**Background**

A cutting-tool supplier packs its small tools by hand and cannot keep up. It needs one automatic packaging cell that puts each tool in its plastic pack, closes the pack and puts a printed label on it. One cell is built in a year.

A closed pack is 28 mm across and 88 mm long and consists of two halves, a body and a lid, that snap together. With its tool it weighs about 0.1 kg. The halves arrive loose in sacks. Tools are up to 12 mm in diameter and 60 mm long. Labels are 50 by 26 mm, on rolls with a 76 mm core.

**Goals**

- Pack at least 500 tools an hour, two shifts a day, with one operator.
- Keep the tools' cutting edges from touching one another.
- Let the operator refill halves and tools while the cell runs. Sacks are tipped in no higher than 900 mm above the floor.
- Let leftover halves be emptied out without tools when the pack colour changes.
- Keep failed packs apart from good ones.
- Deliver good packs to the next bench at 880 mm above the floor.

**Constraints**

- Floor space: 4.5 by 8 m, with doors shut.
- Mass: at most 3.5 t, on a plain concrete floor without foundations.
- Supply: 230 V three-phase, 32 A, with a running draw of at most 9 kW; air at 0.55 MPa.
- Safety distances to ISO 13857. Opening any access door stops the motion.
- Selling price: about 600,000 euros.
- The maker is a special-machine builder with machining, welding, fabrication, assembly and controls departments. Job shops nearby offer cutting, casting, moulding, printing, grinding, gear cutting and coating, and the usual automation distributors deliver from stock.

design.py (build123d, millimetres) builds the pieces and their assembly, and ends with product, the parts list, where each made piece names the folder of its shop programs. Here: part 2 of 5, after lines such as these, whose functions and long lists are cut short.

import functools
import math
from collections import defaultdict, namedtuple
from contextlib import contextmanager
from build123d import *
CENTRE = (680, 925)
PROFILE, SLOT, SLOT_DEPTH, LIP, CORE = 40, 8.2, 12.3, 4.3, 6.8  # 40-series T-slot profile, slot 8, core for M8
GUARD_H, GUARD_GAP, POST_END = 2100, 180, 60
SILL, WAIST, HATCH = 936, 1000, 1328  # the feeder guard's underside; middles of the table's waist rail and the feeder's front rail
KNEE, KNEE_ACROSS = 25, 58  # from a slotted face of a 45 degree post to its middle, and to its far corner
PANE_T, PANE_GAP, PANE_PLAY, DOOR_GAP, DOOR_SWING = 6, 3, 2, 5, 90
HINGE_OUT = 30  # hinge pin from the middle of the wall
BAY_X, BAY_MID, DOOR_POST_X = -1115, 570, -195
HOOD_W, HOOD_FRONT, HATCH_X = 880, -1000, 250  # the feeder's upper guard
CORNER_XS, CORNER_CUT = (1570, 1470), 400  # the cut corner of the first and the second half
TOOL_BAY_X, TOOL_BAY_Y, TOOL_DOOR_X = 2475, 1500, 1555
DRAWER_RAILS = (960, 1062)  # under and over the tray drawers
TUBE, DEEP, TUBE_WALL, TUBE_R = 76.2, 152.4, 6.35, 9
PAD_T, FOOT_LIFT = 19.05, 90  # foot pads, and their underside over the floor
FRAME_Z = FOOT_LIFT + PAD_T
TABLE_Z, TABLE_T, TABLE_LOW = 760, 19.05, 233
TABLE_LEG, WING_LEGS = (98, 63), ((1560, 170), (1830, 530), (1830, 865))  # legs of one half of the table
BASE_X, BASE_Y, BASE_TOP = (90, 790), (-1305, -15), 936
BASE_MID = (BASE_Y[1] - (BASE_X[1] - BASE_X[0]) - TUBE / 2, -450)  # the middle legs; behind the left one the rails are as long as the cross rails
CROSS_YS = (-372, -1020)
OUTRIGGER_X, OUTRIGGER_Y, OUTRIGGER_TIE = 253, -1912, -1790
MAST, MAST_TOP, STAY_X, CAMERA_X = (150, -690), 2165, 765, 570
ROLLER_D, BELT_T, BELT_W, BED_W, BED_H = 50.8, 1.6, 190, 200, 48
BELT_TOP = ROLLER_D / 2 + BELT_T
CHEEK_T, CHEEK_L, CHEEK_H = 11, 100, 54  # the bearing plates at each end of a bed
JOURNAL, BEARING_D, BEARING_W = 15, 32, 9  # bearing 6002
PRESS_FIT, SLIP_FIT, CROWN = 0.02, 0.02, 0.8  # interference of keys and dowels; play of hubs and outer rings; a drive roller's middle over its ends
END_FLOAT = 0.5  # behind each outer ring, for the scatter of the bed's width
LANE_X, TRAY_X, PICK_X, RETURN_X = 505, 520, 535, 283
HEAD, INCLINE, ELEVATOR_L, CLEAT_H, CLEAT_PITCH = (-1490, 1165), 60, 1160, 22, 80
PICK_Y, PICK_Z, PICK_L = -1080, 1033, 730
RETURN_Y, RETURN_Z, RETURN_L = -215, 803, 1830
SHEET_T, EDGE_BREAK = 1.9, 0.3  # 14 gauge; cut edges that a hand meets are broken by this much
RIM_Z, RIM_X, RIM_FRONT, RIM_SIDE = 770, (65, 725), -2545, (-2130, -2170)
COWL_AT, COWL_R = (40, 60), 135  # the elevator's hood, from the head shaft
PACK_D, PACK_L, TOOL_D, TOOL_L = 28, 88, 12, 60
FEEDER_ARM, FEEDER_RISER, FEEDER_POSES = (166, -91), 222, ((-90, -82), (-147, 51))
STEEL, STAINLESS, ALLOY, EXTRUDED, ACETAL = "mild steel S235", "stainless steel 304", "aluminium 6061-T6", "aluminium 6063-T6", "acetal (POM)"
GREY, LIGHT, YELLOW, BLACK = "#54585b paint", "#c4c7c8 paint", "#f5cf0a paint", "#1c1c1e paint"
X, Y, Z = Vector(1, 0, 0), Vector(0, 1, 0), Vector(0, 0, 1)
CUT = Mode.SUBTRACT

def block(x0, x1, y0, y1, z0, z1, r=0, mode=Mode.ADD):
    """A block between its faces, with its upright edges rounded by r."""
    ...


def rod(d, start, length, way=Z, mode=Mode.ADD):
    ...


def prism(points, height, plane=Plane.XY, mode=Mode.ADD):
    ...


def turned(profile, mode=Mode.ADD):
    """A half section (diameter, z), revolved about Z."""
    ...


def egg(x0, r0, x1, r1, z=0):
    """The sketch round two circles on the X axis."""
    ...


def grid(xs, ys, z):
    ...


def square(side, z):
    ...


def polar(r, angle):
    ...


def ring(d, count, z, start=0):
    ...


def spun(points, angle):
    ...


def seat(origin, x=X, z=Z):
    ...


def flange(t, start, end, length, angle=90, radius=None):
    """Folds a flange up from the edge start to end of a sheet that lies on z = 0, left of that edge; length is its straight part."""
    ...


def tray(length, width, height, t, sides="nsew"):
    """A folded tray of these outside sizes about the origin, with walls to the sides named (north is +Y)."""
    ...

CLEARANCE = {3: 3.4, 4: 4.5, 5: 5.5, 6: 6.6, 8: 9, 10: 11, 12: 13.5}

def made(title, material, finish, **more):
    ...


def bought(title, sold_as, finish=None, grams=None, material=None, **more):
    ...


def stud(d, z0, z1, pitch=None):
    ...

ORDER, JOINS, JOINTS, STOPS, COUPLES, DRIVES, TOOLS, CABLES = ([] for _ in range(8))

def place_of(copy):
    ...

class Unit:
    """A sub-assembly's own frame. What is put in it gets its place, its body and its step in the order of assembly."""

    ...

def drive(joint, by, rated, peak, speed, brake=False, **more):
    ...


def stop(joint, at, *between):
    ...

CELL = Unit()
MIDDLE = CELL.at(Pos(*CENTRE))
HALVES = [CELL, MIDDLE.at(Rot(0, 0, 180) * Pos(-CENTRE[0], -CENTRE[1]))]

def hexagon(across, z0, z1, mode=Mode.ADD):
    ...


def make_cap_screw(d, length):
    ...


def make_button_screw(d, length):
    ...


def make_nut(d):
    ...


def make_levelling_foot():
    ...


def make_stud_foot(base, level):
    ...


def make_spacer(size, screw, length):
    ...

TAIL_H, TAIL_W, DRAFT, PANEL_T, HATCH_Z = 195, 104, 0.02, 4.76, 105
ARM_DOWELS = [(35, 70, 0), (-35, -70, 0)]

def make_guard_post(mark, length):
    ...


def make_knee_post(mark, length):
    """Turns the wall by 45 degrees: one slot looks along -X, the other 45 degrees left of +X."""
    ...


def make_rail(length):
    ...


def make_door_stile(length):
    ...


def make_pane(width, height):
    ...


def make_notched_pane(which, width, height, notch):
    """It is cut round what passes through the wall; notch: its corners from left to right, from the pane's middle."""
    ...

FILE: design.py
@made("Door pane {}x{}", "PC", "clear")
def make_door_pane(width, height):
    with BuildPart() as p:
        block(-width / 2, width / 2, -height / 2, height / 2, 0, SLOT - 0.2, r=3)
    return p.part


# A fitting's frame: it lies on a profile's face, y = 0, and the slot runs along Z.

def screw_on(unit, copy, centres, thickness, sunk=0):
    unit.slot_screws([(0, -thickness, z) for z in (-centres / 2, centres / 2)], -Y, Z, copy, thickness, sunk)


def slot_key(x, length):
    block(x - SLOT / 2, x + SLOT / 2, 0, LIP + 3, -length / 2, length / 2)


@bought("Panel clip", "quarter-turn panel mounting clip for slot 8, M5", "black plastic", 12, "PA6")
def make_panel_clip():
    with BuildPart() as p:
        block(-8, 8, -28, 0, -14, 14, r=2)
        slot_key(0, 16)
    return p.part


LEAF_T, LEAF_X, PIN_Y = 6, PROFILE / 2 + DOOR_GAP / 2, PROFILE / 2 - HINGE_OUT
HINGE = "clamp-on door hinge for slot 8, with opening stop"
CATCH = "clamp-on magnetic door catch for slot 8, 40 N"
HINGE_H, CATCH_H, HANDLE_CENTRES, HANDLE_H, HANDLE_SUNK = 48, 76, 174, 62, 51


def leaf(side, height):
    block(*sorted((side * 7, side * 38)), -LEAF_T, 0, -height / 2, height / 2, r=2)
    slot_key(side * LEAF_X, height - 8)
    for z in (9 - height / 2, height / 2 - 9):
        rod(10.5, (side * LEAF_X, -LEAF_T, z), 2.5, -Y)


@bought("Hinge post leaf", HINGE, "black plastic", 45, "zinc")
def make_hinge_post_leaf():
    (x, y), = spun([(14, -PIN_Y)], -DOOR_SWING)  # where the open door meets the stop
    with BuildPart() as p:
        leaf(-1, HINGE_H)
        for z in (-24, 12):
            rod(12, (0, PIN_Y, z), 12)
            prism([(-12, -1), (-12, -6), (-2, PIN_Y + y), (x, PIN_Y + y), (x, PIN_Y + y + 7), (3, PIN_Y), (-5, -1)], 12, Plane.XY.offset(z))
        rod(6, (0, PIN_Y, -12), 24)
    return p.part


@bought("Hinge door leaf", HINGE, "black plastic", 40, "zinc")
def make_hinge_door_leaf():
    with BuildPart() as p:
        leaf(1, HINGE_H)
        for z in (-24, 11.95):
            block(0, 17.2, -10, 0, z, z + 12.05, mode=CUT)
        rod(12, (0, PIN_Y, -11.95), 23.9)
        prism([(12, -1), (5, -1), (0, PIN_Y), (4, PIN_Y - 3), (12, -6)], 23.9, Plane.XY.offset(-11.95))
        rod(6.1, (0, PIN_Y, -12), 24, mode=CUT)
    return p.part


@bought("Catch", CATCH, "black plastic", 40, "PA6")
def make_catch():
    with BuildPart() as p:
        leaf(-1, CATCH_H)
        block(-30, -4, -10, 0, -18, 18)
    return p.part


@bought("Catch strike", CATCH, "black plastic", 35, "PA6")
def make_catch_strike():
    with BuildPart() as p:
        leaf(1, CATCH_H)
        prism([(8, -1), (8, -10), (-22, -10), (-22, -18, 3), (26, -18, 3), (26, -1)], 36, Plane.XY.offset(-18))
    return p.part


@bought("Door handle", "loop handle for two M6 screws", "black plastic", 110, "PA6")
def make_door_handle():
    with BuildPart() as p:
        prism([(0, -98), (0, -76), (-42, -76, 12), (-42, 76, 12), (0, 76), (0, 98), (-HANDLE_H, 98, 30), (-HANDLE_H, -98, 30)], 22, Plane.YZ.offset(-11))
    return p.part


@bought("Door switch", "clamp-on coded safety door switch 24 V for slot 8, two channels, with power-to-release guard locking 1000 N", "red plastic", 320, "PA6")
def make_door_switch():
    """It hangs down behind the door, and holds the target's bolt until all drives stand still."""
    with BuildPart() as p:
        block(-18, 18, -25, 0, -22, 22, r=3)
        block(-62, 18, -52, -23, -22, 22, r=3)
        rod(20, (-PROFILE - DOOR_GAP, -23, 0), 18, -Y, CUT)
        slot_key(0, 36)
    return p.part


@bought("Switch target", "clamp-on coded target with locking bolt for a door switch", "red plastic", 45, "PA6")
def make_switch_target():
    with BuildPart() as p:
        block(-16, 16, -22, 0, -22, 22, r=3)
        rod(10, (0, -22, 0), 14, -Y)
        slot_key(0, 36)
    return p.part


DUCT_W, DUCT_ZS = 36, (TABLE_Z + 90, GUARD_H - 30)


@bought("Cable duct", "clamp-on cable duct 36 x 40 for slot 8, with lid", "aluminium", 600, "aluminium")
def make_cable_duct():  # it keeps the roof's leads out of the feeder arm's reach
    h, length = DUCT_W / 2, DUCT_ZS[1] - DUCT_ZS[0]
    with BuildPart() as p:
        block(-h, h, -PROFILE, 0, -length / 2, length / 2, r=2)
        block(1.5 - h, h - 1.5, 1.5 - PROFILE, -1.5, -length / 2, length / 2, mode=CUT)
        slot_key(0, length - 400)
    return p.part


Post = namedtuple("Post", "copy at half")
DOOR_SWITCHES = []


def tap_core(unit, copy, end, inward):
    unit.drill(copy, end, inward, 8, 34, 30)


def post(unit, mark, x, y, bottom=POST_END, top=GUARD_H, foot=40, turn=None, across=False):
    """An upright; near the floor it stands on a stud foot, and with turn it is a knee post. Posts of one mark are drilled alike."""
    piece = (make_guard_post if turn is None else make_knee_post, mark, top - bottom)
    place = Pos(x, y, bottom) * Rot(0, 0, turn or 90 * across)
    if bottom < FOOT_LIFT:
        with unit.aside("post"):
            copy = unit.put(piece, place)
            tap_core(unit, copy, (x, y, bottom), Z)
            unit.put((make_stud_foot, foot, bottom), Pos(x, y), -Z, 30)
    else:
        copy = unit.put(piece, place)
    return Post(copy, unit.point((x, y, 0)), PROFILE / 2 if turn is None else KNEE)


@made("Tie plate {}", ALLOY, "aluminium")
def make_tie_plate(centres):
    with BuildPart() as p:
        block(-17, centres + 17, -17, 17, 0, PANEL_T, r=5)
    return p.part


@made("Splice plate", ALLOY, "aluminium")
def make_splice_plate():
    with BuildPart() as p:
        block(-14, PROFILE + 14, -17, 17, 0, PANEL_T, r=5)
    return p.part


def tie(a, b):
    """Joins the tops of two posts that stand side by side."""
    unit, centres = CELL.at(seat(a.at + Z * GUARD_H, b.at - a.at)), round((b.at - a.at).length)
    plate = unit.put((make_tie_plate, centres))
    for x, upright in ((0, a), (centres, b)):
        tap_core(unit, upright.copy, (x, 0, 0), -Z)
        unit.screws(make_button_screw, 8, 20, [(x, 0, PANEL_T)], Z, [(plate, PANEL_T)], None)


class Wall(Unit):
    """The opening between two posts: X runs from the first one's face to the other's, and Y points into the cell."""

    def __init__(self, a, b, body="frame"):
        along = (b.at - a.at).normalized()
        super().__init__(seat(a.at + along * a.half, along), body)
        self.posts, self.width = (a, b), round((b.at - a.at).length - a.half - b.half, 3)

    def rails(self, *heights, top=GUARD_H):
        """Each rail has a button screw in either end; the heads slide down the posts' slots and are tightened through access holes."""
        self.bars = [strut(self, (0, 0, z), X, self.width, [(p.copy, KNEE_ACROSS if p.half == KNEE else PROFILE) for p in self.posts], Z, top - z + PROFILE) for z in heights]
        return self.bars

    def splice(self, end, z):
        """Where another rail covers the access hole of a rail's end screw, a plate on the inner face holds that end to its post."""
        x, along = (self.width + PROFILE / 2, -X) if end else (-PROFILE / 2, X)
        plate = self.put(make_splice_plate, seat((x, PROFILE / 2, z), along, Y), Y, 20)
        for s, slot in ((0, Z), (PROFILE, X)):
            self.slot_screws([(x + along.X * s, PROFILE / 2 + PANEL_T, z)], Y, slot, plate, PANEL_T)

    def pane(self, z0, z1, x0=0, x1=None, bars=(), notch=None, way=-Y):
        """A pane in the opening z0 to z1, screwed from outside to clips in the uprights and in the bars below and above it.
        notch: its name, its middle, and the corners (out from that middle, z) of its right half."""
        x1 = x1 or self.width
        rows, columns = max(2, math.ceil((z1 - z0) / 480)), round((x1 - x0) / 300) * (x1 - x0 > 400)
        heights = [z0 + 50 + (z1 - z0 - 100) * k / (rows - 1) for k in range(rows)]
        across = [x0 + (x1 - x0) * (k + 0.5) / columns for k in range(columns)]
        edges = [(self.mullion if x0 else self.posts[0].copy, X, [(x0, 0, z) for z in heights]), (self.posts[1].copy if x1 == self.width else self.mullion, -X, [(x1, 0, z) for z in heights])]
        edges += [(bar, inward, grid(across, [0], z)) for bar, inward, z in zip(bars, (Z, -Z), (z0, z1)) if across]
        points, middle = [], Vector((x0 + x1) / 2, -8, (z0 + z1) / 2)
        for profile, inward, places in edges:
            clips = self.put_all(make_panel_clip, [seat(p, Y, inward.cross(Y)) for p in places], [inward * 15, -Y * 45] if notch else inward, 15, clamp=profile)
            points += [Vector(p) + inward * 17 - Y * 8 for p in places]
        self.drill(clips[-1], points[-1], Y, 5, 16, 16)
        piece = (make_pane, x1 - x0 - 2 * PANE_GAP, z1 - z0 - 2 * PANE_GAP)
        if notch:
            which, x, half = notch
            piece = (make_notched_pane, which, *piece[1:], tuple((x + side * u - middle.X, z - middle.Z) for side in (-1, 1) for u, z in half[::side]))
        sheet = self.put(piece, seat(middle, X, -Y), way, 30)
        self.screws(make_button_screw, 5, 16, [p - Y * PANE_T for p in points], -Y, [(sheet, PANE_T)], None, travel=notch and 45)

    def door(self, name, z0, z1, hinged, hinges, handle_z, pair=False):
        """A framed door in the opening z0 to z1 between rails, hinged on post 0 or 1; one of a pair covers half the width."""
        h, side = PROFILE / 2, 1 - 2 * hinged
        width = (self.width - 3 * DOOR_GAP - 1) / 2 if pair else self.width - 2 * DOOR_GAP
        x = lambda s: hinged * self.width + side * s
        low, high, near, far = z0 + DOOR_GAP, z1 - DOOR_GAP, x(DOOR_GAP + h), x(DOOR_GAP + width - h)
        door = self.joint(name, "hinge", (x(DOOR_GAP / 2), -HINGE_OUT, low), -Z * side, range=[0, DOOR_SWING])
        joint, inner = JOINTS[-1], width - 2 * PROFILE
        with self.aside("door", -Y, 60):
            stiles = [door.put((make_door_stile, high - low), Pos(s, 0, low)) for s in (near, far)]
            ends, start = [(s, PROFILE) for s in stiles[::side]], min(near, far) + h
            foot = strut(door, (start, 0, low + h), X, inner, ends, -Z, 50)
            sizes = (s - 2 * (PROFILE - SLOT_DEPTH) - PANE_PLAY for s in (width, high - low))  # it stands in the bottom slot, with room to grow when warm
            door.put((make_door_pane, *sizes), seat(((near + far) / 2, SLOT / 2 - 0.1, (low + high - PANE_PLAY) / 2), X, -Y), Z, high - low)
            head = strut(door, (start, 0, high - h), X, inner, ends, Z, 50)
        for k in range(hinges):
            place = seat((x(DOOR_GAP / 2), -h, low + 60 + (high - low - 120) * k / (hinges - 1)), X * side, Z * side)
            leaves = self.put(make_hinge_post_leaf, place, -Y, 15, clamp=self.posts[hinged].copy), door.put(make_hinge_door_leaf, place, None, clamp=stiles[0])
        stop(door, DOOR_SWING, leaves[0], stiles[0])
        if pair:
            catches = [(seat((far - side * 60, -h, z), Z * up, -X * up), on, to) for z, up, on, to in ((low - DOOR_GAP / 2, 1, self.bars[0], foot), (high + DOOR_GAP / 2, -1, self.bars[-1], head))]
        else:
            catches = [(seat((x(self.width - DOOR_GAP / 2), -h, z), -X * side, -Z * side), self.posts[1 - hinged].copy, stiles[1]) for z in (low + 195, high - 195)]
        for place, on, to in catches:
            joint["holds_by"] = [self.put(make_catch, place, -Y, 15, clamp=on), door.put(make_catch_strike, place, None, clamp=to)]
        stop(door, 0, *joint["holds_by"])
        grip = door.at(Pos(far, -h, handle_z))
        screw_on(grip, grip.put(make_door_handle, way=-Y, travel=15), HANDLE_CENTRES, HANDLE_H, sunk=HANDLE_SUNK)
        door.put(make_switch_target, seat((far - side * 90, h, high - h), Z, X), Y, 15, clamp=head)
        self.put(make_door_switch, seat((far - side * 90, h, z1 + h), Z, X), Y, 20, clamp=self.bars[-1])
        DOOR_SWITCHES.append(self.at(Pos(far - side * 90, h + 12, z1 + h + 18)))

    def glazed(self, bottom=GUARD_GAP):
        self.rails(bottom + PROFILE / 2, TOP_RAIL)
        self.pane(bottom + PROFILE, HEADROOM, bars=self.bars)


def strut(unit, start, along, length, ends, way, travel):
    """A rail between two profiles [(copy, its width), ...], held by an end screw in each one's slot."""
    start = Vector(start)
    with unit.aside("rail", way, travel):
        rail = unit.put((make_rail, length), seat(start, Y if along.Y == 0 else X, along))
        for (other, width), face, out in zip(ends, (start, start + along * length), (-along, along)):
            if other:
                tap_core(unit, rail, face, -out)
                unit.screws(make_button_screw, 8, 20, [face + out * LIP], out, [(None, LIP)], None)
                unit.drill(other, face, out, 7, width)
    return rail


TOP_RAIL, HEADROOM, LOW_PANE = GUARD_H - PROFILE / 2, GUARD_H - PROFILE, (TABLE_Z + PROFILE, WAIST - PROFILE / 2)


def fit_guard_half(half, n, plate, tabs):
    """The feeder's upper guard, and the walls on the table as far as the next bay; gives the posts. Each wall's rails are tightened before the next post covers their access holes."""
    h, corner, p = PROFILE / 2, CORNER_XS[n - 1], {}

    def bolt_down(mark, on, level):
        x, y, _ = p[mark].at
        tap_core(CELL, p[mark].copy, (x, y, level), Z)
        CELL.screws(make_cap_screw, 8, 35, [(x, y, level - PAD_T)], -Z, [(on, PAD_T)], None)

    for mark, like, (x, y, _), tab in zip("GHJK", "GHGH", grid((0, HOOD_W), (-PROFILE, HOOD_FRONT), 0), tabs):
        p[mark] = post(half, like, x, y, SILL)
        bolt_down(mark, tab, SILL)
    Wall(p["G"], p["H"]).glazed(SILL)

    front = Wall(p["H"], p["K"])
    with front.aside("hatch", Z, GUARD_H - SILL + PROFILE):
        lintel, = front.rails(HATCH, top=HATCH)
        front.mullion = strut(front, (HATCH_X - h, 0, SILL), Z, HATCH - h - SILL, [(None, 0), (lintel, PROFILE)], -X, HATCH_X + 30)
        strut(front, (0, 0, SILL + h), X, HATCH_X - PROFILE, [(p["H"].copy, PROFILE), (front.mullion, PROFILE)], -Z, 50)
    front.pane(HATCH + h, HEADROOM, bars=[lintel, *front.rails(TOP_RAIL)])
    front.pane(SILL + PROFILE, HATCH - h, 0, HATCH_X - PROFILE)
    front.pane(SILL + PANE_T, HATCH - h, HATCH_X, notch=("Hatch", PICK_X - h, [(CHEEK_OUT + 7, PICK_Z + BELT_TOP + PACK_D + 8)]), way=[-Y * 18, Z * 200])

    wall = Wall(p["K"], p["J"])
    wall.rails(SILL + h, TOP_RAIL)
    for hinged, which in enumerate(("front", "rear")):
        wall.door(f"feeder {n} {which} door", SILL + PROFILE, HEADROOM, hinged, 2, 1520, pair=True)

    p["A"] = post(half, "A", 0, 0)
    for mark, x, y, turn in (("B", HOOD_W, 0, None), ("C", corner, 0, 0), ("D", corner + CORNER_CUT, CORNER_CUT, 45)):
        p[mark] = post(half, "W" if mark == "B" else mark, x, y, TABLE_Z, turn=turn)
        bolt_down(mark, plate, TABLE_Z)
    Wall(p["A"], p["B"]).rails(TOP_RAIL)

    wall = Wall(p["C"], p["D"])
    wall.pane(WAIST + h, HEADROOM, bars=wall.rails(TABLE_Z + h, WAIST, TOP_RAIL)[1:])
    if n == 1:  # the second half gets its two lower panes with the outfeed and the bin's tunnel
        wall.pane(*LOW_PANE)

    with half.aside("door frame"):
        p["W"], p["X"] = (post(half, "W", x, 0, TABLE_Z) for x in (HOOD_W + PROFILE, corner - KNEE - h))
        wall = Wall(p["W"], p["X"])
        wall.rails(TABLE_Z + h, WAIST, TOP_RAIL)
    for mark in "WX":
        bolt_down(mark, plate, TABLE_Z)
    wall.door(f"table door {n}", WAIST + h, HEADROOM, 1, 2, 1520)
    if n == 1:
        wall.pane(*LOW_PANE)
    half.put(make_cable_duct, seat((HOOD_W + PROFILE, h, sum(DUCT_ZS) / 2), -X), Y, 15, clamp=p["W"].copy)

    p["E"], p["F"] = (post(half, mark, x, CORNER_CUT + KNEE + h) for mark, x in (("A", corner + CORNER_CUT), ("P" if n == 1 else "F", TOOL_BAY_X)))
    Wall(p["E"], p["F"]).glazed()
    return p


def fit_guard(plates, tabs):
    """Gives the walls that the drawers, the reject bin and the outfeed pass through."""
    one, two = (fit_guard_half(half, n, plate, tab) for half, n, plate, tab in zip(HALVES, (1, 2), plates, tabs))
    low = GUARD_GAP + PROFILE / 2

    # The labeller's bay
    one["L"], one["M"], one["N"] = post(CELL, "A", BAY_X, BAY_MID, across=True), post(CELL, "F", BAY_X, 0), post(CELL, "A", DOOR_POST_X, 0)
    wall = Wall(two["F"], one["L"])
    wall.rails(low, TOP_RAIL)
    wall.door("side door", GUARD_GAP + PROFILE, HEADROOM, 0, 5, 1115)
    wall = Wall(one["L"], one["M"])
    wall.glazed()
    for z in (low, TOP_RAIL):
        wall.splice(0, z)
    wall = Wall(one["M"], one["N"])
    wall.rails(TOP_RAIL)
    narrow = Wall(one["N"], one["A"])
    narrow.glazed()
    for end in (0, 1):
        narrow.splice(end, TOP_RAIL)
    wall.door("front door", GUARD_GAP - 2 * DOOR_GAP, HEADROOM, 1, 5, 1110)  # it has no rail under it, and must itself leave less than GUARD_GAP

    # The tool loader's bay
    one["P"] = post(CELL, "P", TOOL_BAY_X, TOOL_BAY_Y)
    loading = Wall(one["F"], one["P"])
    bars = loading.rails(low, *DRAWER_RAILS, TOP_RAIL)
    loading.pane(GUARD_GAP + PROFILE, DRAWER_RAILS[0] - PROFILE / 2, bars=bars[:2])
    loading.pane(DRAWER_RAILS[1] + PROFILE / 2, HEADROOM, bars=bars[2:])
    jamb = post(CELL, "A", TOOL_DOOR_X + PROFILE, TOOL_BAY_Y)
    wall = Wall(one["P"], jamb)
    wall.rails(low, TOP_RAIL)
    one["Q"], one["R"] = post(CELL, "A", TOOL_DOOR_X, TOOL_BAY_Y, across=True), post(CELL, "F", TOOL_DOOR_X, 2 * CENTRE[1])
    Wall(one["Q"], one["R"]).glazed()
    narrow = Wall(one["R"], two["A"])
    narrow.glazed()
    narrow.splice(1, TOP_RAIL)
    for hinged, which in enumerate(("left", "right")):
        wall.door(f"tool bay {which} door", GUARD_GAP + PROFILE, HEADROOM, hinged, 3, 1250, pair=True)

    tie(one["Q"], jamb)
    tie(two["X"], two["C"])  # the pendant's plate ties this pair of the first half
    for p in (one, two):
        for a, b in ("AG", "BJ", "DE"):
            tie(p[a], p[b])
    return loading, Wall(two["W"], two["X"]), Wall(two["C"], two["D"])


# ---------------------------------------------------------------- Welded bases (MIG fillet welds)

CAP_T, SHELF_T, BRACKET_T, TAB_T, PAD_W = 3.04, 4.76, 6.35, 12.7, 101.6
HALF_TUBE = TUBE / 2


def box_section(width, depth, wall, r, length):
    block(-width / 2, width / 2, -depth / 2, depth / 2, 0, length, r)
    block(wall - width / 2, width / 2 - wall, wall - depth / 2, depth / 2 - wall, 0, length, max(r - wall, 0), CUT)


@made("Tube {}x{}x{}", STEEL, GREY)
def make_tube(width, depth, length):
    with BuildPart() as p:
        box_section(width, depth, *((TUBE_WALL, TUBE_R) if depth >= TUBE else (TUBE_WALL / 2, 6)), length)
    return p.part


@made("Tube cap {}", STEEL, GREY)
def make_tube_cap(size):
    with BuildPart() as p:
        block(1 - size / 2, size / 2 - 1, 1 - size / 2, size / 2 - 1, 0, CAP_T, r=TUBE_R - 1)
    return p.part


@made("Pad {}x{}x{}", STEEL, GREY)
def make_pad(length, width, thickness):
    with BuildPart() as p:
        block(-length / 2, length / 2, -width / 2, width / 2, 0, thickness, r=10)
    return p.part


@made("Shelf {}x{}", STEEL, GREY)
def make_shelf(length, width, notch):
    x, y = length / 2, width / 2
    with BuildPart() as p:
        prism([(-x, -y), (x, -y), (x, y)] + ([(notch - x, y), (notch - x, y - notch), (-x, y - notch)] if notch else [(-x, y)]), SHELF_T)
    return p.part


def tube(unit, start, along, length, weld, size=(TUBE, TUBE), way=Z, travel=200):
    """A tube from start; size is its height and width if it lies."""
    return unit.put((make_tube, *size, round(length, 2)), seat(start, X if along.Z else Z, along), way, travel, weld=weld)


def capped(unit, copy, at, way, size=TUBE):
    unit.put((make_tube_cap, size), seat(at, X if way.Z else Z, way), way, weld=copy)


def foot_pad(unit, x, y, under, feet):
    pad = unit.put((make_pad, PAD_W, PAD_W, PAD_T), Pos(x, y, FOOT_LIFT), -Z, 40, weld=under)
    unit.drill(pad, (x, y, FRAME_Z), -Z, 16, PAD_T, PAD_T)
    feet.append((x, y))


def leg(unit, x, y, top, feet, size=TUBE, weld=(), way=Z):
    copy = tube(unit, (x, y, FRAME_Z), Z, top - FRAME_Z, weld, (size, size), way)
    if feet is not None:
        foot_pad(unit, x, y, copy, feet)
    return copy


def fit_feet(unit, feet):
    for at in feet:
        unit.put(make_levelling_foot, Pos(*at), -Z, 70)


def arm_plate(unit, z, under):
    return unit.put((make_pad, 170, 170, PAD_T), Pos(0, 0, z - PAD_T), weld=under)


def fit_riser(unit, height, table):
    """A welded riser on the table; gives its top plate."""
    unit.locating_pins(ARM_DOWELS, table, 13)
    with unit.aside("riser"):
        foot = unit.put((make_pad, 180, 180, PAD_T))
        unit.dowel_holes(8, ARM_DOWELS, foot, PAD_T)
        plate = arm_plate(unit, height, tube(unit, (0, 0, PAD_T), Z, height - 2 * PAD_T, foot, (PAD_W, PAD_W)))
    unit.screws(make_cap_screw, 10, 35, square(150, PAD_T), Z, [(foot, PAD_T)], table, TABLE_T, travel=120)
    return plate


@made("Table plate {}", STEEL, "#8d9194 paint")
def make_table_plate(corner):
    h, edge, notch = PROFILE / 2, corner + CORNER_CUT + PROFILE / 2, CORNER_CUT + KNEE
    with BuildPart() as p:
        prism([(40, 25), (HOOD_W - 25, 25), (HOOD_W - 25, 6 - h), (corner + 14, 6 - h), (edge, CORNER_CUT - 8), (edge, notch - 3), (edge - 45, notch - 3), (edge - 45, notch + 45),
               (edge, notch + 45), (edge, CENTRE[1]), (-170, CENTRE[1]), (-170, 235)], TABLE_T)
        rod(90, (*CENTRE, 0), TABLE_T, mode=CUT)  # for the lines through the index table
    return p.part

def fit_table():
    """The centre's base, in two like halves; gives their top plates and shelves."""
    h, top, (x0, y0), feet = HALF_TUBE, TABLE_Z - TABLE_T, TABLE_LEG, ([], [])
    x1, y1, shelves = 2 * CENTRE[0] - x0, 2 * CENTRE[1] - y0, []
    with CELL.aside("table"):
        legs = [[leg(half, x, y, top, own) for x, y in ((x0, y0), (x1, y0), *WING_LEGS)] for half, own in zip(HALVES, feet)]
        for z in (TABLE_LOW, top - h):
            fronts, ends, ribs = [], [], []
            for half, own, other in zip(HALVES, legs, legs[::-1]):
                fronts.append(tube(half, (x0 + h, y0, z), X, x1 - x0 - TUBE, own[:2], travel=600))
                ends.append(tube(half, (x1, y0 + h, z), Y, y1 - y0 - TUBE, [own[1], other[0]], travel=600))
                ribs.append([tube(half, (x1 + h, y, z), X, x - x1 - TUBE, [ends[-1], wing], travel=600) for (x, y), wing in zip(WING_LEGS, own[2:])])
            for half, front in zip(HALVES, fronts):
                if z == TABLE_LOW:
                    shelves.append(half.put((make_shelf, x1 - x0 - TUBE, 500, 0), Pos(CENTRE[0], y0 + h + 250, z + h - TUBE_R - SHELF_T), Z, 600, weld=[front, *ends]))
                else:
                    tube(half, (CENTRE[0] - 150, y0 + h, z), Y, y1 - y0 - TUBE, fronts)
        pads = [[half.put((make_pad, 60, 50, PAD_T), Pos(x, y, top - PAD_T), weld=rail) for x, y, rail in
                 ((300, y0 + h + 25, front), (1060, y0 + h + 25, front), (x1 - h - 30, 780, own), (x0 + h + 30, 780, other), (1600, WING_LEGS[2][1] - h - 25, rib[2]))]
                for half, front, own, other, rib in zip(HALVES, fronts, ends, ends[::-1], ribs)]
        for half, own in zip(HALVES, feet):
            fit_feet(half, own)
    plates = [half.put((make_table_plate, corner), Pos(0, 0, top)) for half, corner in zip(HALVES, CORNER_XS)]
    for plate, lugs in zip(plates, pads):
        for lug in lugs:
            at = place_of(lug).position
            CELL.screws(make_cap_screw, 12, 40, [(at.X, at.Y, TABLE_Z)], Z, [(plate, TABLE_T)], lug, PAD_T)
    return plates, shelves


BEAM, STAY, STAY_LEAN = 50.8, 25.4, 14
STAY_H = MAST_TOP - CAP_T - BEAM - BASE_TOP


@made("Mast stay", STEEL, GREY)
def make_mast_stay():
    length, mitre = STAY_H / math.cos(math.radians(STAY_LEAN)), STAY * math.tan(math.radians(STAY_LEAN))
    with BuildPart() as p:
        block(-STAY / 2, STAY / 2, -STAY / 2, STAY / 2, -10, length + 10, r=3)
        block(3 - STAY / 2, STAY / 2 - 3, 3 - STAY / 2, STAY / 2 - 3, -10, length + 10, mode=CUT)
        prism([(-STAY, -mitre), (STAY, mitre), (STAY, length + mitre), (-STAY, length - mitre)], 2 * STAY, Plane.XZ.offset(-STAY), Mode.INTERSECT)
    return p.part


# Plates along the belts, as (y, z) from where they are welded on
BRACKETS = {
    "Pick": [(-28, 0), (28, 0), (150, 56), (150, 116, 8), (88, 116, 8), (88, 64), (-28, 20)],
    "Return": [(-28, 0), (-28, -25), (70, -76, 8), (150, -76, 8), (150, -38), (28, 0)],
    "Head": [(0, -62), (0, -12), (-345, 2, 8), (-372, -48, 8)],
    "Tail": [(25, 0), (-130, 88, 8), (-162, 78, 8), (-186, 28, 8), (-150, 8), (-25, 0)],
}
BED_SIDE, BRACKET_REACH = BED_W / 2 + SHEET_T, 120


@made("{} bracket", STEEL, "#8d9194 paint")
def make_bracket(which):
    with BuildPart() as p:
        prism(BRACKETS[which], BRACKET_T)
    return p.part


def brackets(unit, which, middle, y, z, rail, toward=1, way=Z):
    """A pair welded to a rail, on the left and the right of a belt."""
    return [unit.put((make_bracket, which), seat((middle + side * (BED_SIDE + BRACKET_T * (side != toward)), y, z), Y * toward, X * toward), way, 120, weld=rail) for side in (-1, 1)]


RING_Z, SHELF_Z, CAMERA_Z = 1148, FRAME_Z + DEEP - TUBE_R, 2070
DOCK_LUG = (110, 40)


def fit_feeder_base(unit, table):
    """It is docked to the table's plate by two lugs. Gives what the feeder's parts are screwed to."""
    h, feet, got = HALF_TUBE, [], {}
    (left, right), (front, rear) = (BASE_X[0] + h, BASE_X[1] - h), (BASE_Y[0] + h, BASE_Y[1] - h)
    low, high, out, arm_z = FRAME_Z + DEEP / 2, BASE_TOP - h, FRAME_Z + DEEP + h, BASE_TOP + FEEDER_RISER
    column = (BASE_X[0] + DEEP / 2, BASE_Y[1] - DEEP / 2)
    with unit.aside("feeder base", -Y, 300):
        sides = [[(y, leg(unit, x, y, BASE_TOP - CAP_T, None if y in BASE_MID else feet)) for y in ys] for x, ys in ((left, (front, BASE_MID[0])), (right, (front, BASE_MID[1], rear)))]
        for x, side in zip((left, right), sides):
            for y, copy in side:
                capped(unit, copy, (x, y, BASE_TOP - CAP_T), Z)
        pillar = leg(unit, *column, arm_z - PAD_T, None, DEEP)
        sole = unit.put((make_pad, 160, 160, PAD_T), Pos(*column, FOOT_LIFT), -Z, 40, weld=pillar)
        unit.drill(sole, (*column, FRAME_Z), -Z, 16, PAD_T, PAD_T)
        feet.append(column)
        got["arm"] = arm_plate(unit.at(Pos(*FEEDER_ARM)), arm_z, pillar)
        sides[0].append((rear - TUBE, pillar))
        rails = {}
        for z, size in ((low, (DEEP, TUBE)), (high, (TUBE, TUBE))):
            for x, side in zip((left, right), sides):
                rails[x, z] = [tube(unit, (x, a + h, z), Y, b - a - TUBE, [p, q], size, X * (1 if x == right else -1)) for (a, p), (b, q) in zip(side, side[1:])]
            rails[front, z] = tube(unit, (left + h, front, z), X, right - left - TUBE, [sides[0][0][1], sides[1][0][1]], size, -Y)
            rails[rear, z] = tube(unit, (left + h + TUBE, rear, z), X, right - left - 2 * TUBE, [pillar, sides[1][2][1]], size, Y)
            if z == low:
                got["shelf"] = unit.put((make_shelf, right - left - TUBE, rear - front - TUBE, TUBE + 1), Pos((left + right) / 2, (front + rear) / 2, SHELF_Z - SHELF_T), Z, 300,
                                        weld=[*rails[left, z], *rails[right, z], rails[front, z]])
        got.update(sill=rails[left, low][1], cabinet=[rails[right, z][0] for z in (low, high)], Pick=[], Return=[])
        for y, bay, toward in zip(CROSS_YS, (1, 0), (-1, 1)):
            cross = tube(unit, (left + h, y, high), X, right - left - TUBE, [rails[left, high][bay], rails[right, high][bay]])
            got.setdefault("cross", cross)
            got["Pick"].append(brackets(unit, "Pick", PICK_X, y, BASE_TOP, cross, toward))
            got["Return"].append(brackets(unit, "Return", RETURN_X, y, BASE_TOP - TUBE, cross, toward, -Z))
        unit.put((make_shelf, 200, 62, 0), seat((PICK_X, CROSS_YS[1], BASE_TOP + 31), X, -Y), weld=cross)  # it shuts the guard under the pick belt, and stands 8 clear of it
        got["Head"] = brackets(unit, "Head", LANE_X, BASE_Y[0], BASE_TOP, rails[front, high], way=-Y)

        arms = []
        for x, y, on in ((OUTRIGGER_X, front + h, rails[front, low]), (right, BASE_Y[0], sides[1][0][1])):
            arms.append(tube(unit, (x, y, out), -Y, y - OUTRIGGER_Y, on, way=-Y))
            capped(unit, arms[-1], (x, OUTRIGGER_Y, out), -Y)
            leg(unit, x, OUTRIGGER_Y + h, out - h, feet, weld=arms[-1], way=-Y)
        capped(unit, arms[0], (OUTRIGGER_X, front + h, out), Y)
        got["Tail"] = brackets(unit, "Tail", LANE_X, OUTRIGGER_TIE, out + h, tube(unit, (OUTRIGGER_X + h, OUTRIGGER_TIE, out), X, right - OUTRIGGER_X - TUBE, arms))

        step = unit.put((make_pad, PAD_W, PAD_W, PAD_T), Pos(*MAST, BASE_TOP), weld=rails[left, high][1])
        mast, beam_z = tube(unit, (*MAST, BASE_TOP + PAD_T), Z, MAST_TOP - CAP_T - BASE_TOP - PAD_T, step), MAST_TOP - CAP_T - BEAM / 2
        beam = tube(unit, (MAST[0] + h, MAST[1], beam_z), X, STAY_X + 30 - MAST[0] - h, mast, (BEAM, BEAM))
        capped(unit, mast, (*MAST, MAST_TOP - CAP_T), Z)
        capped(unit, beam, (STAY_X + 30, MAST[1], beam_z), X, BEAM)
        for side, rail in zip((-1, 1), rails[right, high]):
            c, s = polar(1, STAY_LEAN)
            unit.put(make_mast_stay, seat((STAY_X, MAST[1] + side * (13.5 + STAY_H * s / c), BASE_TOP), (0, -side * c, -s), (0, -side * s, c)), X, 100, weld=[rail, beam])
        got["camera"] = unit.put((make_pad, 60, 110, BRACKET_T), seat((CAMERA_X, MAST[1] + BEAM / 2, CAMERA_Z + 25), X, Y), Y, weld=beam)
        got["light"] = unit.put((make_pad, 250, 56, BRACKET_T), Pos(MAST[0] + h + 125, MAST[1], RING_Z - BRACKET_T), X, weld=mast)
        got["tabs"], lug = [], (make_pad, BASE_X[0] + 20, 38, PAD_T)
        for (x, y, _), rail in zip(grid((0, HOOD_W), (-PROFILE, HOOD_FRONT), 0), (pillar, rails[left, high][0], sides[1][2][1], rails[right, high][0])):
            out_way = X if x else -X
            got["tabs"].append(unit.put(lug, seat(Vector(x, y, SILL - PAD_T) - out_way * (BASE_X[0] - 20) / 2, out_way), out_way, weld=rail))
        docks = [(x, unit.put((make_pad, *DOCK_LUG, PAD_T), seat((x, BASE_Y[1] + DOCK_LUG[0] / 2, TABLE_Z), Y), Y, weld=on)) for x, on in ((column[0], pillar), (right, sides[1][2][1]))]
        fit_feet(unit, feet)
    for x, dock in docks:  # the pins go in through the lugs, once the base is levelled
        unit.screws(make_cap_screw, 10, 35, grid([x], (42, 80), TABLE_Z + PAD_T), Z, [(dock, PAD_T)], table, TABLE_T)
        unit.dowels(8, 20, [(x, 61, TABLE_Z)], table, 13)
        unit.dowel_holes(8, [(x, 61, TABLE_Z)], dock, PAD_T)
    return got


# ---------------------------------------------------------------- Belts
# A belt's frame: the drive roller's axis is Y, the belt runs out along +X, and its carrying side is up.

GEARMOTOR = "hollow-shaft worm gear motor 230 V 120 W 30:1, 14 N m, frame 90 with four corner holes, bore 15"
GEARBOX, GEARBOX_T, MOTOR_BOLTS, MOTOR_GAP, MOTOR_PLATE_T, SPACER_BOLTS = 90, 62, 104, 30, 9.5, 43
SPACER_L, HUB_WAY = MOTOR_GAP - MOTOR_PLATE_T, 28
KEY, KEY_L, KEY_SEAT = 5, 28, 3  # DIN 6885 for a 15 shaft
CHEEK_OUT, SEAT_DEPTH = BED_W / 2 + CHEEK_T, BEARING_W + END_FLOAT
SHAFT_END = CHEEK_OUT + MOTOR_GAP + 50
KEY_Z, KEYED_D, KEY_TOP = SHAFT_END - 24, JOURNAL - SLIP_FIT, JOURNAL / 2 - KEY_SEAT + KEY
STUB_D, STUB_IN, HUB_L, STUB_KEYS = 19.05, 56, GEARBOX_T + 3, (-28, KEY_Z - CHEEK_OUT - MOTOR_GAP)


@made("Belt bed {}", EXTRUDED, "aluminium")
def make_belt_bed(length):
    w, h = BED_W / 2, BED_H / 2
    side = [(w, -h), (w, -15), (w - 3, -14), (w - 3, -10), (w, -9), (w, 9), (w - 3, 10), (w - 3, 14), (w, 15), (w, h)]
    with BuildPart() as p:
        prism(side + spun(side, 180), length)
        for x0, x1 in ((10 - w, -31.5), (-28.5, 28.5), (31.5, w - 10)):
            block(x0, x1, 3 - h, h - 3, 0, length, mode=CUT)
    return p.part


def cheek():
    rod(CHEEK_H, (0, 0, 0), CHEEK_T)
    prism([(0, -CHEEK_H / 2), (CHEEK_L, -CHEEK_H / 2, 5), (CHEEK_L, CHEEK_H / 2, 5), (0, CHEEK_H / 2)], CHEEK_T)
    rod(BEARING_D + SLIP_FIT / 2, (0, 0, CHEEK_T), SEAT_DEPTH, -Z, CUT)
    rod(BEARING_D - 5, (0, 0, 0), CHEEK_T, mode=CUT)


CHEEK_SCREWS, TAKE_UP = (CHEEK_L - 48, CHEEK_L - 18), 5


@made("Head cheek", ALLOY, BLACK)
def make_head_cheek():
    with BuildPart() as p:
        cheek()
    return p.part


@made("Tail cheek", ALLOY, "aluminium")
def make_tail_cheek():
    with BuildPart() as p:
        cheek()
        with BuildSketch():  # slots, to take up the belt
            with Locations([(x, 0) for x in CHEEK_SCREWS]):
                SlotCenterToCenter(2 * TAKE_UP, CLEARANCE[6])
        extrude(amount=CHEEK_T, mode=CUT)
    return p.part


def shaft_end(d, z):
    return [(d, z - 0.5), (d - 1, z), (0, z)]


def roller(driven):
    """The drive roller is crowned, which keeps the belt in the middle."""
    w, tight, edge = BED_W / 2, JOURNAL + PRESS_FIT / 2, ROLLER_D - CROWN * driven
    half = [(ROLLER_D, w / 2)] * driven + [(edge, w - 3), (edge - 2, w - 2), (19, w - 2), (19, w), (tight, w)]
    idle = shaft_end(tight, CHEEK_OUT - 0.5)
    other = [(tight, CHEEK_OUT - 1), (KEYED_D, CHEEK_OUT + 1), *shaft_end(KEYED_D, SHAFT_END)] if driven else idle
    turned([(d, -z) for d, z in reversed(half + idle)] + half + other)


def keyseat(z):
    with BuildSketch(Plane(origin=(KEY_TOP - KEY, 0, z), x_dir=Z, z_dir=X)) as slot:
        SlotOverall(KEY_L, KEY - PRESS_FIT)
    extrude(slot.sketch, KEY, mode=CUT)


@made("Drive roller", STAINLESS, "stainless steel")
def make_drive_roller():
    with BuildPart() as p:
        roller(driven=True)
        keyseat(KEY_Z)
    return p.part


@made("Tail roller", STAINLESS, "stainless steel")
def make_tail_roller():
    with BuildPart() as p:
        roller(driven=False)
    return p.part


@bought("Key", f"parallel key DIN 6885 A {KEY} x {KEY} x {KEY_L}", "steel", 5, "steel")
def make_key():
    with BuildPart() as p:
        with BuildSketch():
            SlotOverall(KEY_L, KEY)
        extrude(amount=KEY)
    return p.part


def keyed_bore(z0, z1):
    rod(JOURNAL, (0, 0, z0), z1 - z0, mode=CUT)
    block(0, KEY_TOP + 0.3, -KEY / 2 - SLIP_FIT, KEY / 2 + SLIP_FIT, z0, z1, mode=CUT)


@bought("Bearing inner ring", "BEARING 6002")
def make_bearing_inner_ring():
    with BuildPart() as p:
        turned([(JOURNAL, 0), (20.4, 0), (20.4, BEARING_W), (JOURNAL, BEARING_W)])
    return p.part


@bought("Bearing outer ring", "BEARING 6002")
def make_bearing_outer_ring():
    with BuildPart() as p:
        turned([(21, 0), (BEARING_D, 0), (BEARING_D, BEARING_W), (21, BEARING_W)])
    return p.part


@bought("Gear motor", GEARMOTOR, "#2f3032 paint", 4200, "aluminium")
def make_gear_motor():
    h, mid = GEARBOX / 2, GEARBOX / 2 + 1
    with BuildPart() as p:
        block(-h, h, -h, h, 0, GEARBOX_T, r=14)
        block(h - 2, h + 22, -h, h, mid - h + 2, mid + h - 2, r=4)
        rod(84, (h + 22, 0, mid), 105, X)
        rod(90, (h + 127, 0, mid), 48, X)
        for y in range(-30, 31, 10):  # fan grille
            block(h + 172, h + 175, y - 2.5, y + 2.5, mid - 24, mid + 24, mode=CUT)
        block(h + 35, h + 105, 38, 86, mid - 32, mid + 32, r=6)  # terminal box
        rod(26.06, (0, 0, 0), GEARBOX_T, mode=CUT)
        rod(34.06, (0, 0, 19.97), 22.06, mode=CUT)
    return p.part


def hollow_shaft():
    with BuildPart() as p:
        rod(26, (0, 0, 0), HUB_L)
        rod(34, (0, 0, 20), 22)
        keyed_bore(0, HUB_L)
    return p.part


@bought("Gear motor hub", GEARMOTOR, "steel", 220, "steel")
def make_gear_motor_hub():
    return hollow_shaft()


def belt_loop(length):
    for d, mode in ((ROLLER_D + 2 * BELT_T, Mode.ADD), (ROLLER_D, CUT)):
        extrude(egg(0, d / 2, length, d / 2, -BELT_W / 2), BELT_W, dir=Z, mode=mode)


@bought("Belt {}", "polyurethane conveyor belt 190 wide for {} centres", "white plastic", lambda length: length, "TPU")
def make_belt(length):
    with BuildPart() as p:
        belt_loop(length)
    return p.part


@bought("Cleated belt", "polyurethane conveyor belt 190 wide with 22 mm cleats", "white plastic", 1700, "TPU")
def make_cleated_belt():
    with BuildPart() as p:
        belt_loop(ELEVATOR_L)
        for x in range(20, ELEVATOR_L, CLEAT_PITCH):
            for side in (-1, 1):
                block(x - 2, x + 2, *sorted((side * (ROLLER_D / 2 + 1), side * (ROLLER_D / 2 + BELT_T + CLEAT_H))), -BELT_W / 2, BELT_W / 2)
        with Locations([Pos(x + 8, side * BELT_TOP, z) * Rot(90, 0, 0) for x in range(20, ELEVATOR_L, CLEAT_PITCH) for side in (-1, 1) for z in range(-72, 73, 48)]):
            Cylinder(4, BELT_T)  # the cleats' rivets
    return p.part


GUIDE_START, GUIDE_ZS, CHEEK_HOLES = CHEEK_L + 6, (-20, 50), grid((26, CHEEK_L - 33), (-18, 18), 0)


@made("Side guide {}", STAINLESS, "stainless steel")
def make_side_guide(length):
    with BuildPart() as p:
        block(0, length, *GUIDE_ZS, 0, SHEET_T, r=5)
    return p.part


@made("Motor spacer", ALLOY, "aluminium")
def make_motor_spacer():
    d, bore = 53.975, 24  # it shuts the turning shaft in
    with BuildPart() as p:
        turned([(bore, 0), (d - 1, 0), (d, 0.5), (d, SPACER_L - 0.5), (d - 1, SPACER_L), (bore + 1, SPACER_L), (bore, SPACER_L - 0.5)])
    return p.part


@made("Motor plate", ALLOY, "aluminium")
def make_motor_plate():
    h = GEARBOX / 2
    with BuildPart() as p:
        block(-h, h, -h, h, 0, MOTOR_PLATE_T, r=8)
        rod(HUB_WAY, (0, 0, 0), MOTOR_PLATE_T, mode=CUT)
    return p.part


def fit_gear_motor(unit, shaft_body, turn, into, wall, screw=70):
    """A gear motor on the face z = 0, with the shaft's key toward +X."""
    motor = [unit.put(make_gear_motor, Rot(0, 0, turn), Z, 70), unit.at(body=shaft_body).put(make_gear_motor_hub, way=None)]
    unit.screws(make_cap_screw, 5, screw, ring(MOTOR_BOLTS, 4, GEARBOX_T, 45), Z, [(motor[0], GEARBOX_T)], into, wall)
    return motor


def fit_head_drive(unit, side, shaft, turn, cheek):
    """A gear motor on a belt's drive roller, on a plate and a spacer outside the cheek."""
    face = unit.at(seat((0, side * (CHEEK_OUT + MOTOR_GAP), 0), X, Y * side))
    spacer, plate = face.put(make_motor_spacer, Pos(0, 0, -MOTOR_GAP), Z, 90), face.put(make_motor_plate, Pos(0, 0, -MOTOR_PLATE_T), Z, 70)
    face.screws(make_cap_screw, 5, 35, ring(SPACER_BOLTS, 4, 0, 45), Z, [(plate, MOTOR_PLATE_T), (spacer, SPACER_L)], cheek, CHEEK_T, sunk=5.5)
    drive(shaft, fit_gear_motor(face, shaft.body, turn, plate, MOTOR_PLATE_T), 14, 25, 345)


def bed_screws(unit, bed, side, xs, through):
    """Screws plates [(copy, thickness), ...] to one side of a bed."""
    grip = sum(t for _, t in through)
    length = max(n for n in (12, 16, 22, 30) if n <= grip + 11)
    unit.screws(make_button_screw if length < 30 else make_cap_screw, 6, length, [(x, side * (BED_W / 2 + grip), 0) for x in xs], Y * side, through, bed, 10)


Belt = namedtuple("Belt", "unit bed guides cheeks drive tail")


def fit_conveyor(unit, name, length, motor_side, motor_turn=None, cleated=False, guided=(-1, 1)):
    gap = ROLLER_D / 2 + 5
    bed, rollers, joints, cheeks = unit.put((make_belt_bed, length - 2 * gap), seat((gap, 0, 0), Y, X)), [], [], {}
    for end, plate, shaft, x, inward in (("drive", make_head_cheek, make_drive_roller, 0, 1), ("tail", make_tail_cheek, make_tail_roller, length, -1)):
        turning = unit.joint(name if end == "drive" else f"{name} tail", "hinge", (x, 0, 0), Y)
        with unit.aside("roller", -X * inward, 150):
            rollers.append(turning.put(shaft, seat((x, 0, 0), X, Y * motor_side)))
            for side in (-1, 1):
                place = seat((x, side * BED_W / 2, 0), X, Y * side)
                turning.put(make_bearing_inner_ring, place, Y * side, 110, press=rollers[-1])
                unit.put(make_bearing_outer_ring, place, None)
                cheeks[end, side] = unit.put(plate, seat((x, side * CHEEK_OUT, 0), X * inward, -Y * side), Y * side, 110)
        for side in (-1, 1):
            bed_screws(unit, bed, side, [x + inward * s for s in CHEEK_SCREWS], [(cheeks[end, side] if end == "drive" else None, CHEEK_T)])
        joints.append(turning)
    belt = unit.put(make_cleated_belt if cleated else (make_belt, length), seat((0, 0, 0), X, Y))
    Unit.steps[-1][-1] = {"put": [belt], "in_place": "threaded"}  # it is then spliced, but is drawn endless
    COUPLES.append({"follows": joints[1].body, "drive": name, "between": rollers[::-1], "belt": belt})
    joints[0].put(make_key, seat((KEY_TOP - KEY, motor_side * KEY_Z, 0), Y, X), X, 20, press=rollers[0])
    if motor_turn is not None:
        fit_head_drive(unit, motor_side, joints[0], motor_turn, cheeks["drive", motor_side])
    guides, start = [], GUIDE_START
    for side in () if cleated else guided:
        guides.append(unit.put((make_side_guide, length - 2 * start), seat((start, side * BED_W / 2 + SHEET_T * (side > 0), 0), X, -Y), Y * side, 20))
        bed_screws(unit, bed, side, [length / 2] if length < 1000 else [340, length - start - 15], [(guides[-1], SHEET_T)])
    return Belt(unit, bed, guides, cheeks, joints[0], rollers[1])


def tail_face(belt, length, side):
    """The outer face of a tail cheek, with X along the cheek."""
    return belt.unit.at(seat((length, side * CHEEK_OUT, 0), -X, Y * side))


def hang(belt, pair, xs, sheets=None):
    """Screws a belt between two brackets, the first on its -Y side."""
    for side, bracket, sheet in zip((-1, 1), pair, sheets or belt.guides):
        bed_screws(belt.unit, belt.bed, side, xs, [(bracket, BRACKET_T), (sheet, SHEET_T)])


# ---------------------------------------------------------------- Elevator and hopper (TIG welded)

ELEVATOR = seat((LANE_X, *HEAD), (0, *polar(-1, INCLINE)), (0, *polar(1, INCLINE + 90)))
THROAT, BRIM_X, COWL_TOP, COWL_L = (1010, BELT_TOP + CLEAT_H + 3), 520, COWL_AT[1] + COWL_R, 190
BRIM = (BRIM_X, (RIM_Z - HEAD[1] + BRIM_X * math.sin(math.radians(INCLINE))) / math.cos(math.radians(INCLINE)))  # where the hopper's rim meets the wall


@made("Elevator wall", STAINLESS, "stainless steel")
def make_elevator_wall():
    on_cowl = lambda angle: Vector(*COWL_AT) + Vector(*polar(COWL_R, angle))
    h, back, foot = CHEEK_H / 2 + 1, CHEEK_L + 1, ELEVATOR_L - GUIDE_START
    with BuildPart() as p:
        with BuildSketch():
            with BuildLine():
                cowl = ThreePointArc(on_cowl(90), on_cowl(160), on_cowl(225))
                Polyline(cowl @ 1, (-h, on_cowl(225).Y), (-h, h), (back, h), (back, -14), (foot, -14), (foot, h), (ELEVATOR_L, h), (ELEVATOR_L, THROAT[1]),
                         THROAT, (BRIM[0] - 6, BRIM[1] + 4), (376, COWL_TOP), cowl @ 0)
            make_face()
        extrude(amount=SHEET_T)
    return p.part


@made("Elevator hood", STAINLESS, "stainless steel")
def make_elevator_hood():
    with BuildPart() as p:
        block(-COWL_L, 0, -BED_W / 2, BED_W / 2, 0, SHEET_T)
        flange(SHEET_T, (0, -BED_W / 2), (0, BED_W / 2), 6, 75, COWL_R - SHEET_T)
    return p.part


@bought("Hood tie", f"hexagon standoff M5 x {BED_W}, both ends female", "stainless steel", 70, "steel")
def make_hood_tie():
    with BuildPart() as p:
        hexagon(8, 0, BED_W)
    return p.part


TAIL_COVER, TAIL_SPACER, SHROUD = (236, 126), 12, (226, 210, 19.05)
COVER_AT = (THROAT[0] + 6 + TAIL_COVER[0] / 2, 0, THROAT[1] + SHROUD[2] + SHEET_T)


@made("Tail cover", STAINLESS, "stainless steel")
def make_tail_cover():
    width, x, z = 2 * (CHEEK_OUT + TAIL_SPACER + SHEET_T), ELEVATOR_L - COVER_AT[0], COVER_AT[2]
    with BuildPart() as p:
        tray(TAIL_COVER[0], width, TAIL_COVER[1], SHEET_T, "nse")
        rod(16, (x, -width, z), 2 * width, Y, CUT)  # a keyhole over each end of the tail roller
        block(x, TAIL_COVER[0] / 2 - 2 * SHEET_T, -width, width, z - 3, z + 3, mode=CUT)
    return p.part


@made("Throat shroud", ACETAL, "white plastic")
def make_throat_shroud():  # with the walls it closes the cleats in below the hopper, so that a cleat always shuts the throat
    with BuildPart() as p:
        block(-SHROUD[0] / 2, SHROUD[0] / 2, -SHROUD[1] / 2, SHROUD[1] / 2, 0, SHROUD[2], r=3)
    return p.part


@made("Throat strip", STAINLESS, "stainless steel")
def make_throat_strip():
    with BuildPart() as p:
        block(-BED_SIDE, BED_SIDE, -30, 0, 0, SHEET_T)
        flange(SHEET_T, (BED_SIDE, 0), (-BED_SIDE, 0), 12, 78)
    return p.part


def hopper_corners():
    """The rim from the elevator's left wall round to its right one, and the two corners of the throat."""
    on_wall = lambda p, side: (ELEVATOR * Pos(p[0], side * BED_SIDE, p[1])).position
    rim = [Vector(x, y, RIM_Z) for x, y in ((RIM_X[0], RIM_SIDE[0]), (RIM_X[0], RIM_FRONT), (RIM_X[1], RIM_FRONT), (RIM_X[1], RIM_SIDE[1]))]
    return [on_wall(BRIM, -1), *rim, on_wall(BRIM, 1)], [on_wall(THROAT, -1), on_wall(THROAT, 1)]


FACETS = {"left back": [0], "left side": [0], "front": [0, 1], "right side": [1], "right back": [1]}  # the corners of the throat that each reaches


def facet(which):
    """The inner face of one of the hopper's sheets: its plane, which looks outward, and its corners."""
    (rim, throat), k = hopper_corners(), list(FACETS).index(which)
    corners = [rim[k + 1], rim[k], *(throat[n] for n in FACETS[which])]
    return Plane(origin=corners[0], x_dir=corners[1] - corners[0], z_dir=(corners[1] - corners[0]).cross(corners[2] - corners[0])), corners


@made("Hopper {}", STAINLESS, "stainless steel")
def make_hopper_sheet(which):
    plane, corners = facet(which)
    with BuildPart() as p:
        prism([tuple(plane.to_local_coords(c))[:2] for c in corners], SHEET_T)
    return p.part


@made("Hopper rim", STAINLESS, "stainless steel")
def make_hopper_rim():
    rim = [Vector(p.X, p.Y) for p in hopper_corners()[0]]
    runs = [(b - a).normalized() for a, b in zip(rim, rim[1:])]
    rim[0], rim[-1] = rim[0] + runs[0] * 40, rim[-1] - runs[-1] * 40
    mitres = [(a + b).cross(Z) / (1 + a.dot(b)) for a, b in zip([runs[0], *runs], [*runs, runs[-1]])]
    edge = lambda out: [tuple(p + m * out)[:2] for p, m in zip(rim, mitres)]
    with BuildPart() as p:
        prism(edge(10) + edge(-3)[::-1], SHEET_T)
    return p.part


def fit_elevator(unit, n, base):
    lift = unit.at(ELEVATOR)
    with unit.aside("elevator", -Y, 700):
        belt = fit_conveyor(lift, f"elevator {n}", ELEVATOR_L, -1, cleated=True)
        with lift.aside("casing", Z, 300):
            walls = [lift.put(make_elevator_wall, seat((0, side * BED_W / 2 + SHEET_T * (side > 0), 0), X, -Y), Y * side) for side in (-1, 1)]
            lift.put(make_elevator_hood, seat((COWL_AT[0], 0, COWL_TOP), -X, -Z), Z, 150, weld=walls)
            for x, z in ((COWL_AT[0] + COWL_L - 8, COWL_TOP - 8), tuple(Vector(*COWL_AT) + Vector(*polar(COWL_R - 8, 160)))[:2]):
                rung = lift.put(make_hood_tie, seat((x, -BED_W / 2, z), X, Y), -Z, 240)
                for side, wall in zip((-1, 1), walls):
                    lift.screws(make_button_screw, 5, 10, [(x, side * BED_SIDE, z)], Y * side, [(wall, SHEET_T)], rung)
            sheets = []
            for which in FACETS:
                plane = facet(which)[0]
                sheets.append(unit.put((make_hopper_sheet, which), plane.location, plane.z_dir, weld=(sheets[-1:] or walls[:1]) + walls[1:] * (which == "right back")))
            unit.put(make_hopper_rim, Pos(0, 0, RIM_Z), weld=sheets)
            plane, corners = facet("front")
            lip = unit.at(seat((corners[2] + corners[3]) / 2, plane.x_dir, plane.z_dir) * Pos(0, -25))
            lip.screws(make_button_screw, 5, 10, grid((-70, 0, 70), [-16], 2 * SHEET_T), Z, [(lip.put(make_throat_strip, Pos(0, 0, SHEET_T)), SHEET_T), (sheets[2], SHEET_T)], None)
            lip.put_all((make_nut, 5), [seat(p, X, -Z) for p in grid((-70, 0, 70), [-16], 0)], -Z, 10)
        for side, wall in zip((-1, 1), walls):
            bed_screws(lift, belt.bed, side, (170, 480, 700, 990), [(wall, SHEET_T)])
        fit_head_drive(lift, -1, belt.drive, 0, belt.cheeks["drive", -1])
        faces, lid = [tail_face(belt, ELEVATOR_L, side) for side in (-1, 1)], lift.at(Pos(*COVER_AT))
        for face in faces:
            face.put_all((make_spacer, 10, 5, TAIL_SPACER), CHEEK_HOLES)
        with lid.aside("tail cover", X, 260):
            cover, shroud = lid.put(make_tail_cover, seat((0, 0, 0), X, -Z)), lift.put(make_throat_shroud, Pos(THROAT[0] + 3 + SHROUD[0] / 2, 0, THROAT[1]), -Z, 140)
            lid.screws(make_button_screw, 5, 16, grid((-88, 92), (-88, 88), 0), Z, [(cover, SHEET_T)], shroud, SHROUD[2])
        for side, face in zip((-1, 1), faces):
            face.at(Pos(0, 0, TAIL_SPACER + SHEET_T)).screws(make_button_screw, 5, 20, CHEEK_HOLES, Z, [(cover, SHEET_T), (None, TAIL_SPACER)], belt.cheeks["tail", side], CHEEK_T)
    hang(belt, base["Head"], (282, 306), walls)
    hang(belt, base["Tail"], (884, 918), walls)


# ---------------------------------------------------------------- Feeder

SIDE_CHUTE, SIDE_SLOPE, CROSS_CHUTE, CROSS_SLOPE = (160, 260), 30, (320, 124, 28, 110), 24
TRAY_L, TRAY_SKEW = 380, -4.5  # the shaker leads from the elevator's lane over to the pick belt's
STAND, STAND_TOP, SHAKER = (LANE_X, -1360), BASE_TOP + 24, (100, 220, 108)


CHUTE_X, GATE_X, GATE_BAR, GATE_TAIL, GATE_SWING = 1555, 1660, 19.05, 40, 45  # along the return belt
GATE_L = (BED_W + SHEET_T + GATE_BAR / 2 * (1 - math.cos(math.radians(GATE_SWING)))) / math.sin(math.radians(GATE_SWING))  # swung over, it meets the other guide
GATE_SILL, GATE_LIFT, SKIRT = BELT_TOP - 3, 8, BELT_TOP + 3


@made("Return guide", STAINLESS, "stainless steel")
def make_return_guide():
    """Y points down. A high end and a back wall catch what the cross chute brings, the gate shuts the notch, and the last fold steers into the hopper."""
    (low, high), head, tail, fence, notch = GUIDE_ZS, -6, RETURN_L - GUIDE_START, 110, (round(GATE_X - GATE_L) - 3, GATE_X + 18)
    with BuildPart() as p:
        prism([(x, -z) for x, z in ((head, fence), (head, SKIRT), (GUIDE_START, SKIRT), (GUIDE_START, low), (tail, low), (tail, high), (notch[1], high), (notch[1], GATE_SILL),
                                    (notch[0], GATE_SILL), (notch[0], high), (GUIDE_START + 8, high), (GUIDE_START + 8, fence))], SHEET_T)
        flange(SHEET_T, (head, -SKIRT), (head, -fence), 160)
        flange(SHEET_T, (tail, -high), (tail, -SKIRT), 130, 40)
    return p.part


@made("Purge gate", ALLOY, "aluminium")
def make_purge_gate():
    with BuildPart() as p:
        block(-GATE_BAR / 2, GATE_BAR / 2, -GATE_BAR / 2, GATE_BAR / 2, 0, GATE_L + GATE_TAIL)
    return p.part


@made("Gate block", ALLOY, "aluminium")
def make_gate_block():
    with BuildPart() as p:
        block(-22, 22, -8, GATE_SILL, 0, GATE_BAR, r=3)
    return p.part


@bought("Wing screw", "wing screw DIN 316 M6 x 40", "zinc steel", 14, "steel", threads=stud(6, 0, -40))
def make_wing_screw():
    with BuildPart() as p:
        turned([(0, -40), (6, -40), (6, 0), (13, 0), (10, 8), (0, 8)])
        prism([(-5, 2), (5, 2), (16, 8, 3), (15, 16, 3), (0, 7), (-15, 16, 3), (-16, 8, 3)], 3, Plane.XZ.offset(-1.5))
    return p.part


@bought("Level sensor", "photoelectric sensor 24 V on its bracket", "yellow plastic", 45, "ABS")
def make_level_sensor():
    with BuildPart() as p:
        block(58, 76, -26, 36, 0, 3, r=3)
        block(60, 118, 26, 44, 0, 16, r=6)
    return p.part


@bought("Belt encoder", "bearingless magnetic encoder 24 V, 1024 pulses", "black plastic", 60, "PA6")
def make_belt_encoder():  # the arm follows what the camera has found down the belt, and picks it past the light
    with BuildPart() as p:
        block(-18, 34, -26, 26, 0, 3, r=7)
        rod(36, (0, 0, 0), 24)
        rod(20, (0, 0, 0), 7, mode=CUT)
    return p.part


@bought("Magnet screw", "encoder magnet in a screw M6 x 10", "steel", 5, "steel", threads=stud(6, 0, -10))
def make_magnet_screw():
    with BuildPart() as p:
        hexagon(10, 0, 6)
        rod(6, (0, 0, 0), 10, -Z)
    return p.part


@made("Side chute", STAINLESS, "stainless steel")
def make_side_chute():
    (length, width), t = SIDE_CHUTE, SHEET_T
    with BuildPart() as p:
        block(-length, 0, -width / 2, width / 2, 0, t)
        flange(t, (-length, -width / 2), (-t, -width / 2), 28)
        flange(t, (-t, width / 2), (-length, width / 2), 28)
        flange(t, (0, t - width / 2), (0, width / 2 - t), 26, 90 - SIDE_SLOPE)
    return p.part


@made("Cross chute", STAINLESS, "stainless steel")
def make_cross_chute():  # its high far wall keeps in what falls off the pick belt and bounces
    (length, width, near, far), t = CROSS_CHUTE, SHEET_T
    x, y = length / 2, width / 2 - 2 * t
    with BuildPart() as p:
        block(-x, x, -y, y, 0, t)
        flange(t, (-x, -y), (x, -y), near - 2 * t)
        flange(t, (x, y), (-x, y), far - 2 * t)
    return p.part


@made("Shaker tray", STAINLESS, "stainless steel")
def make_shaker_tray():
    with BuildPart() as p:
        tray(BELT_W + 4, TRAY_L, 42, SHEET_T, "ews")
    return p.part


@made("Stand disc", STEEL, GREY)
def make_stand_disc():
    with BuildPart() as p:
        rod(370, (0, 0, 0), PAD_T)
    return p.part


@bought("Shaker", "linear vibratory feeder drive 230 V 40 W", "#2456a6 paint", 7000, "steel")
def make_shaker():
    w, l, h = SHAKER[0] / 2, SHAKER[1] / 2, SHAKER[2]
    with BuildPart() as p:
        block(-w - 20, w + 20, -l, l, 0, 12, r=4)
        prism([(15 - l, 12), (l - 5, 12), (l - 20, h - 12), (-l, h - 12)], 2 * w, Plane.YZ.offset(-w))
        block(-w, w, -l, l, h - 12, h, r=4)
    return p.part


@bought("Shaker control", "vibratory feeder controller 230 V with a 24 V run input", "#b9b6ae paint", 1100, "aluminium")
def make_shaker_control():
    with BuildPart() as p:
        block(-40, 110, -85, 85, 0, 80, r=6)
        block(-20, 20, -105, 105, 0, 3, r=4)
        for x in (10, 60):  # lamps and knobs
            rod(14, (x, 55, 80), 6)
            rod(22, (x, 10, 80), 14)
    return p.part
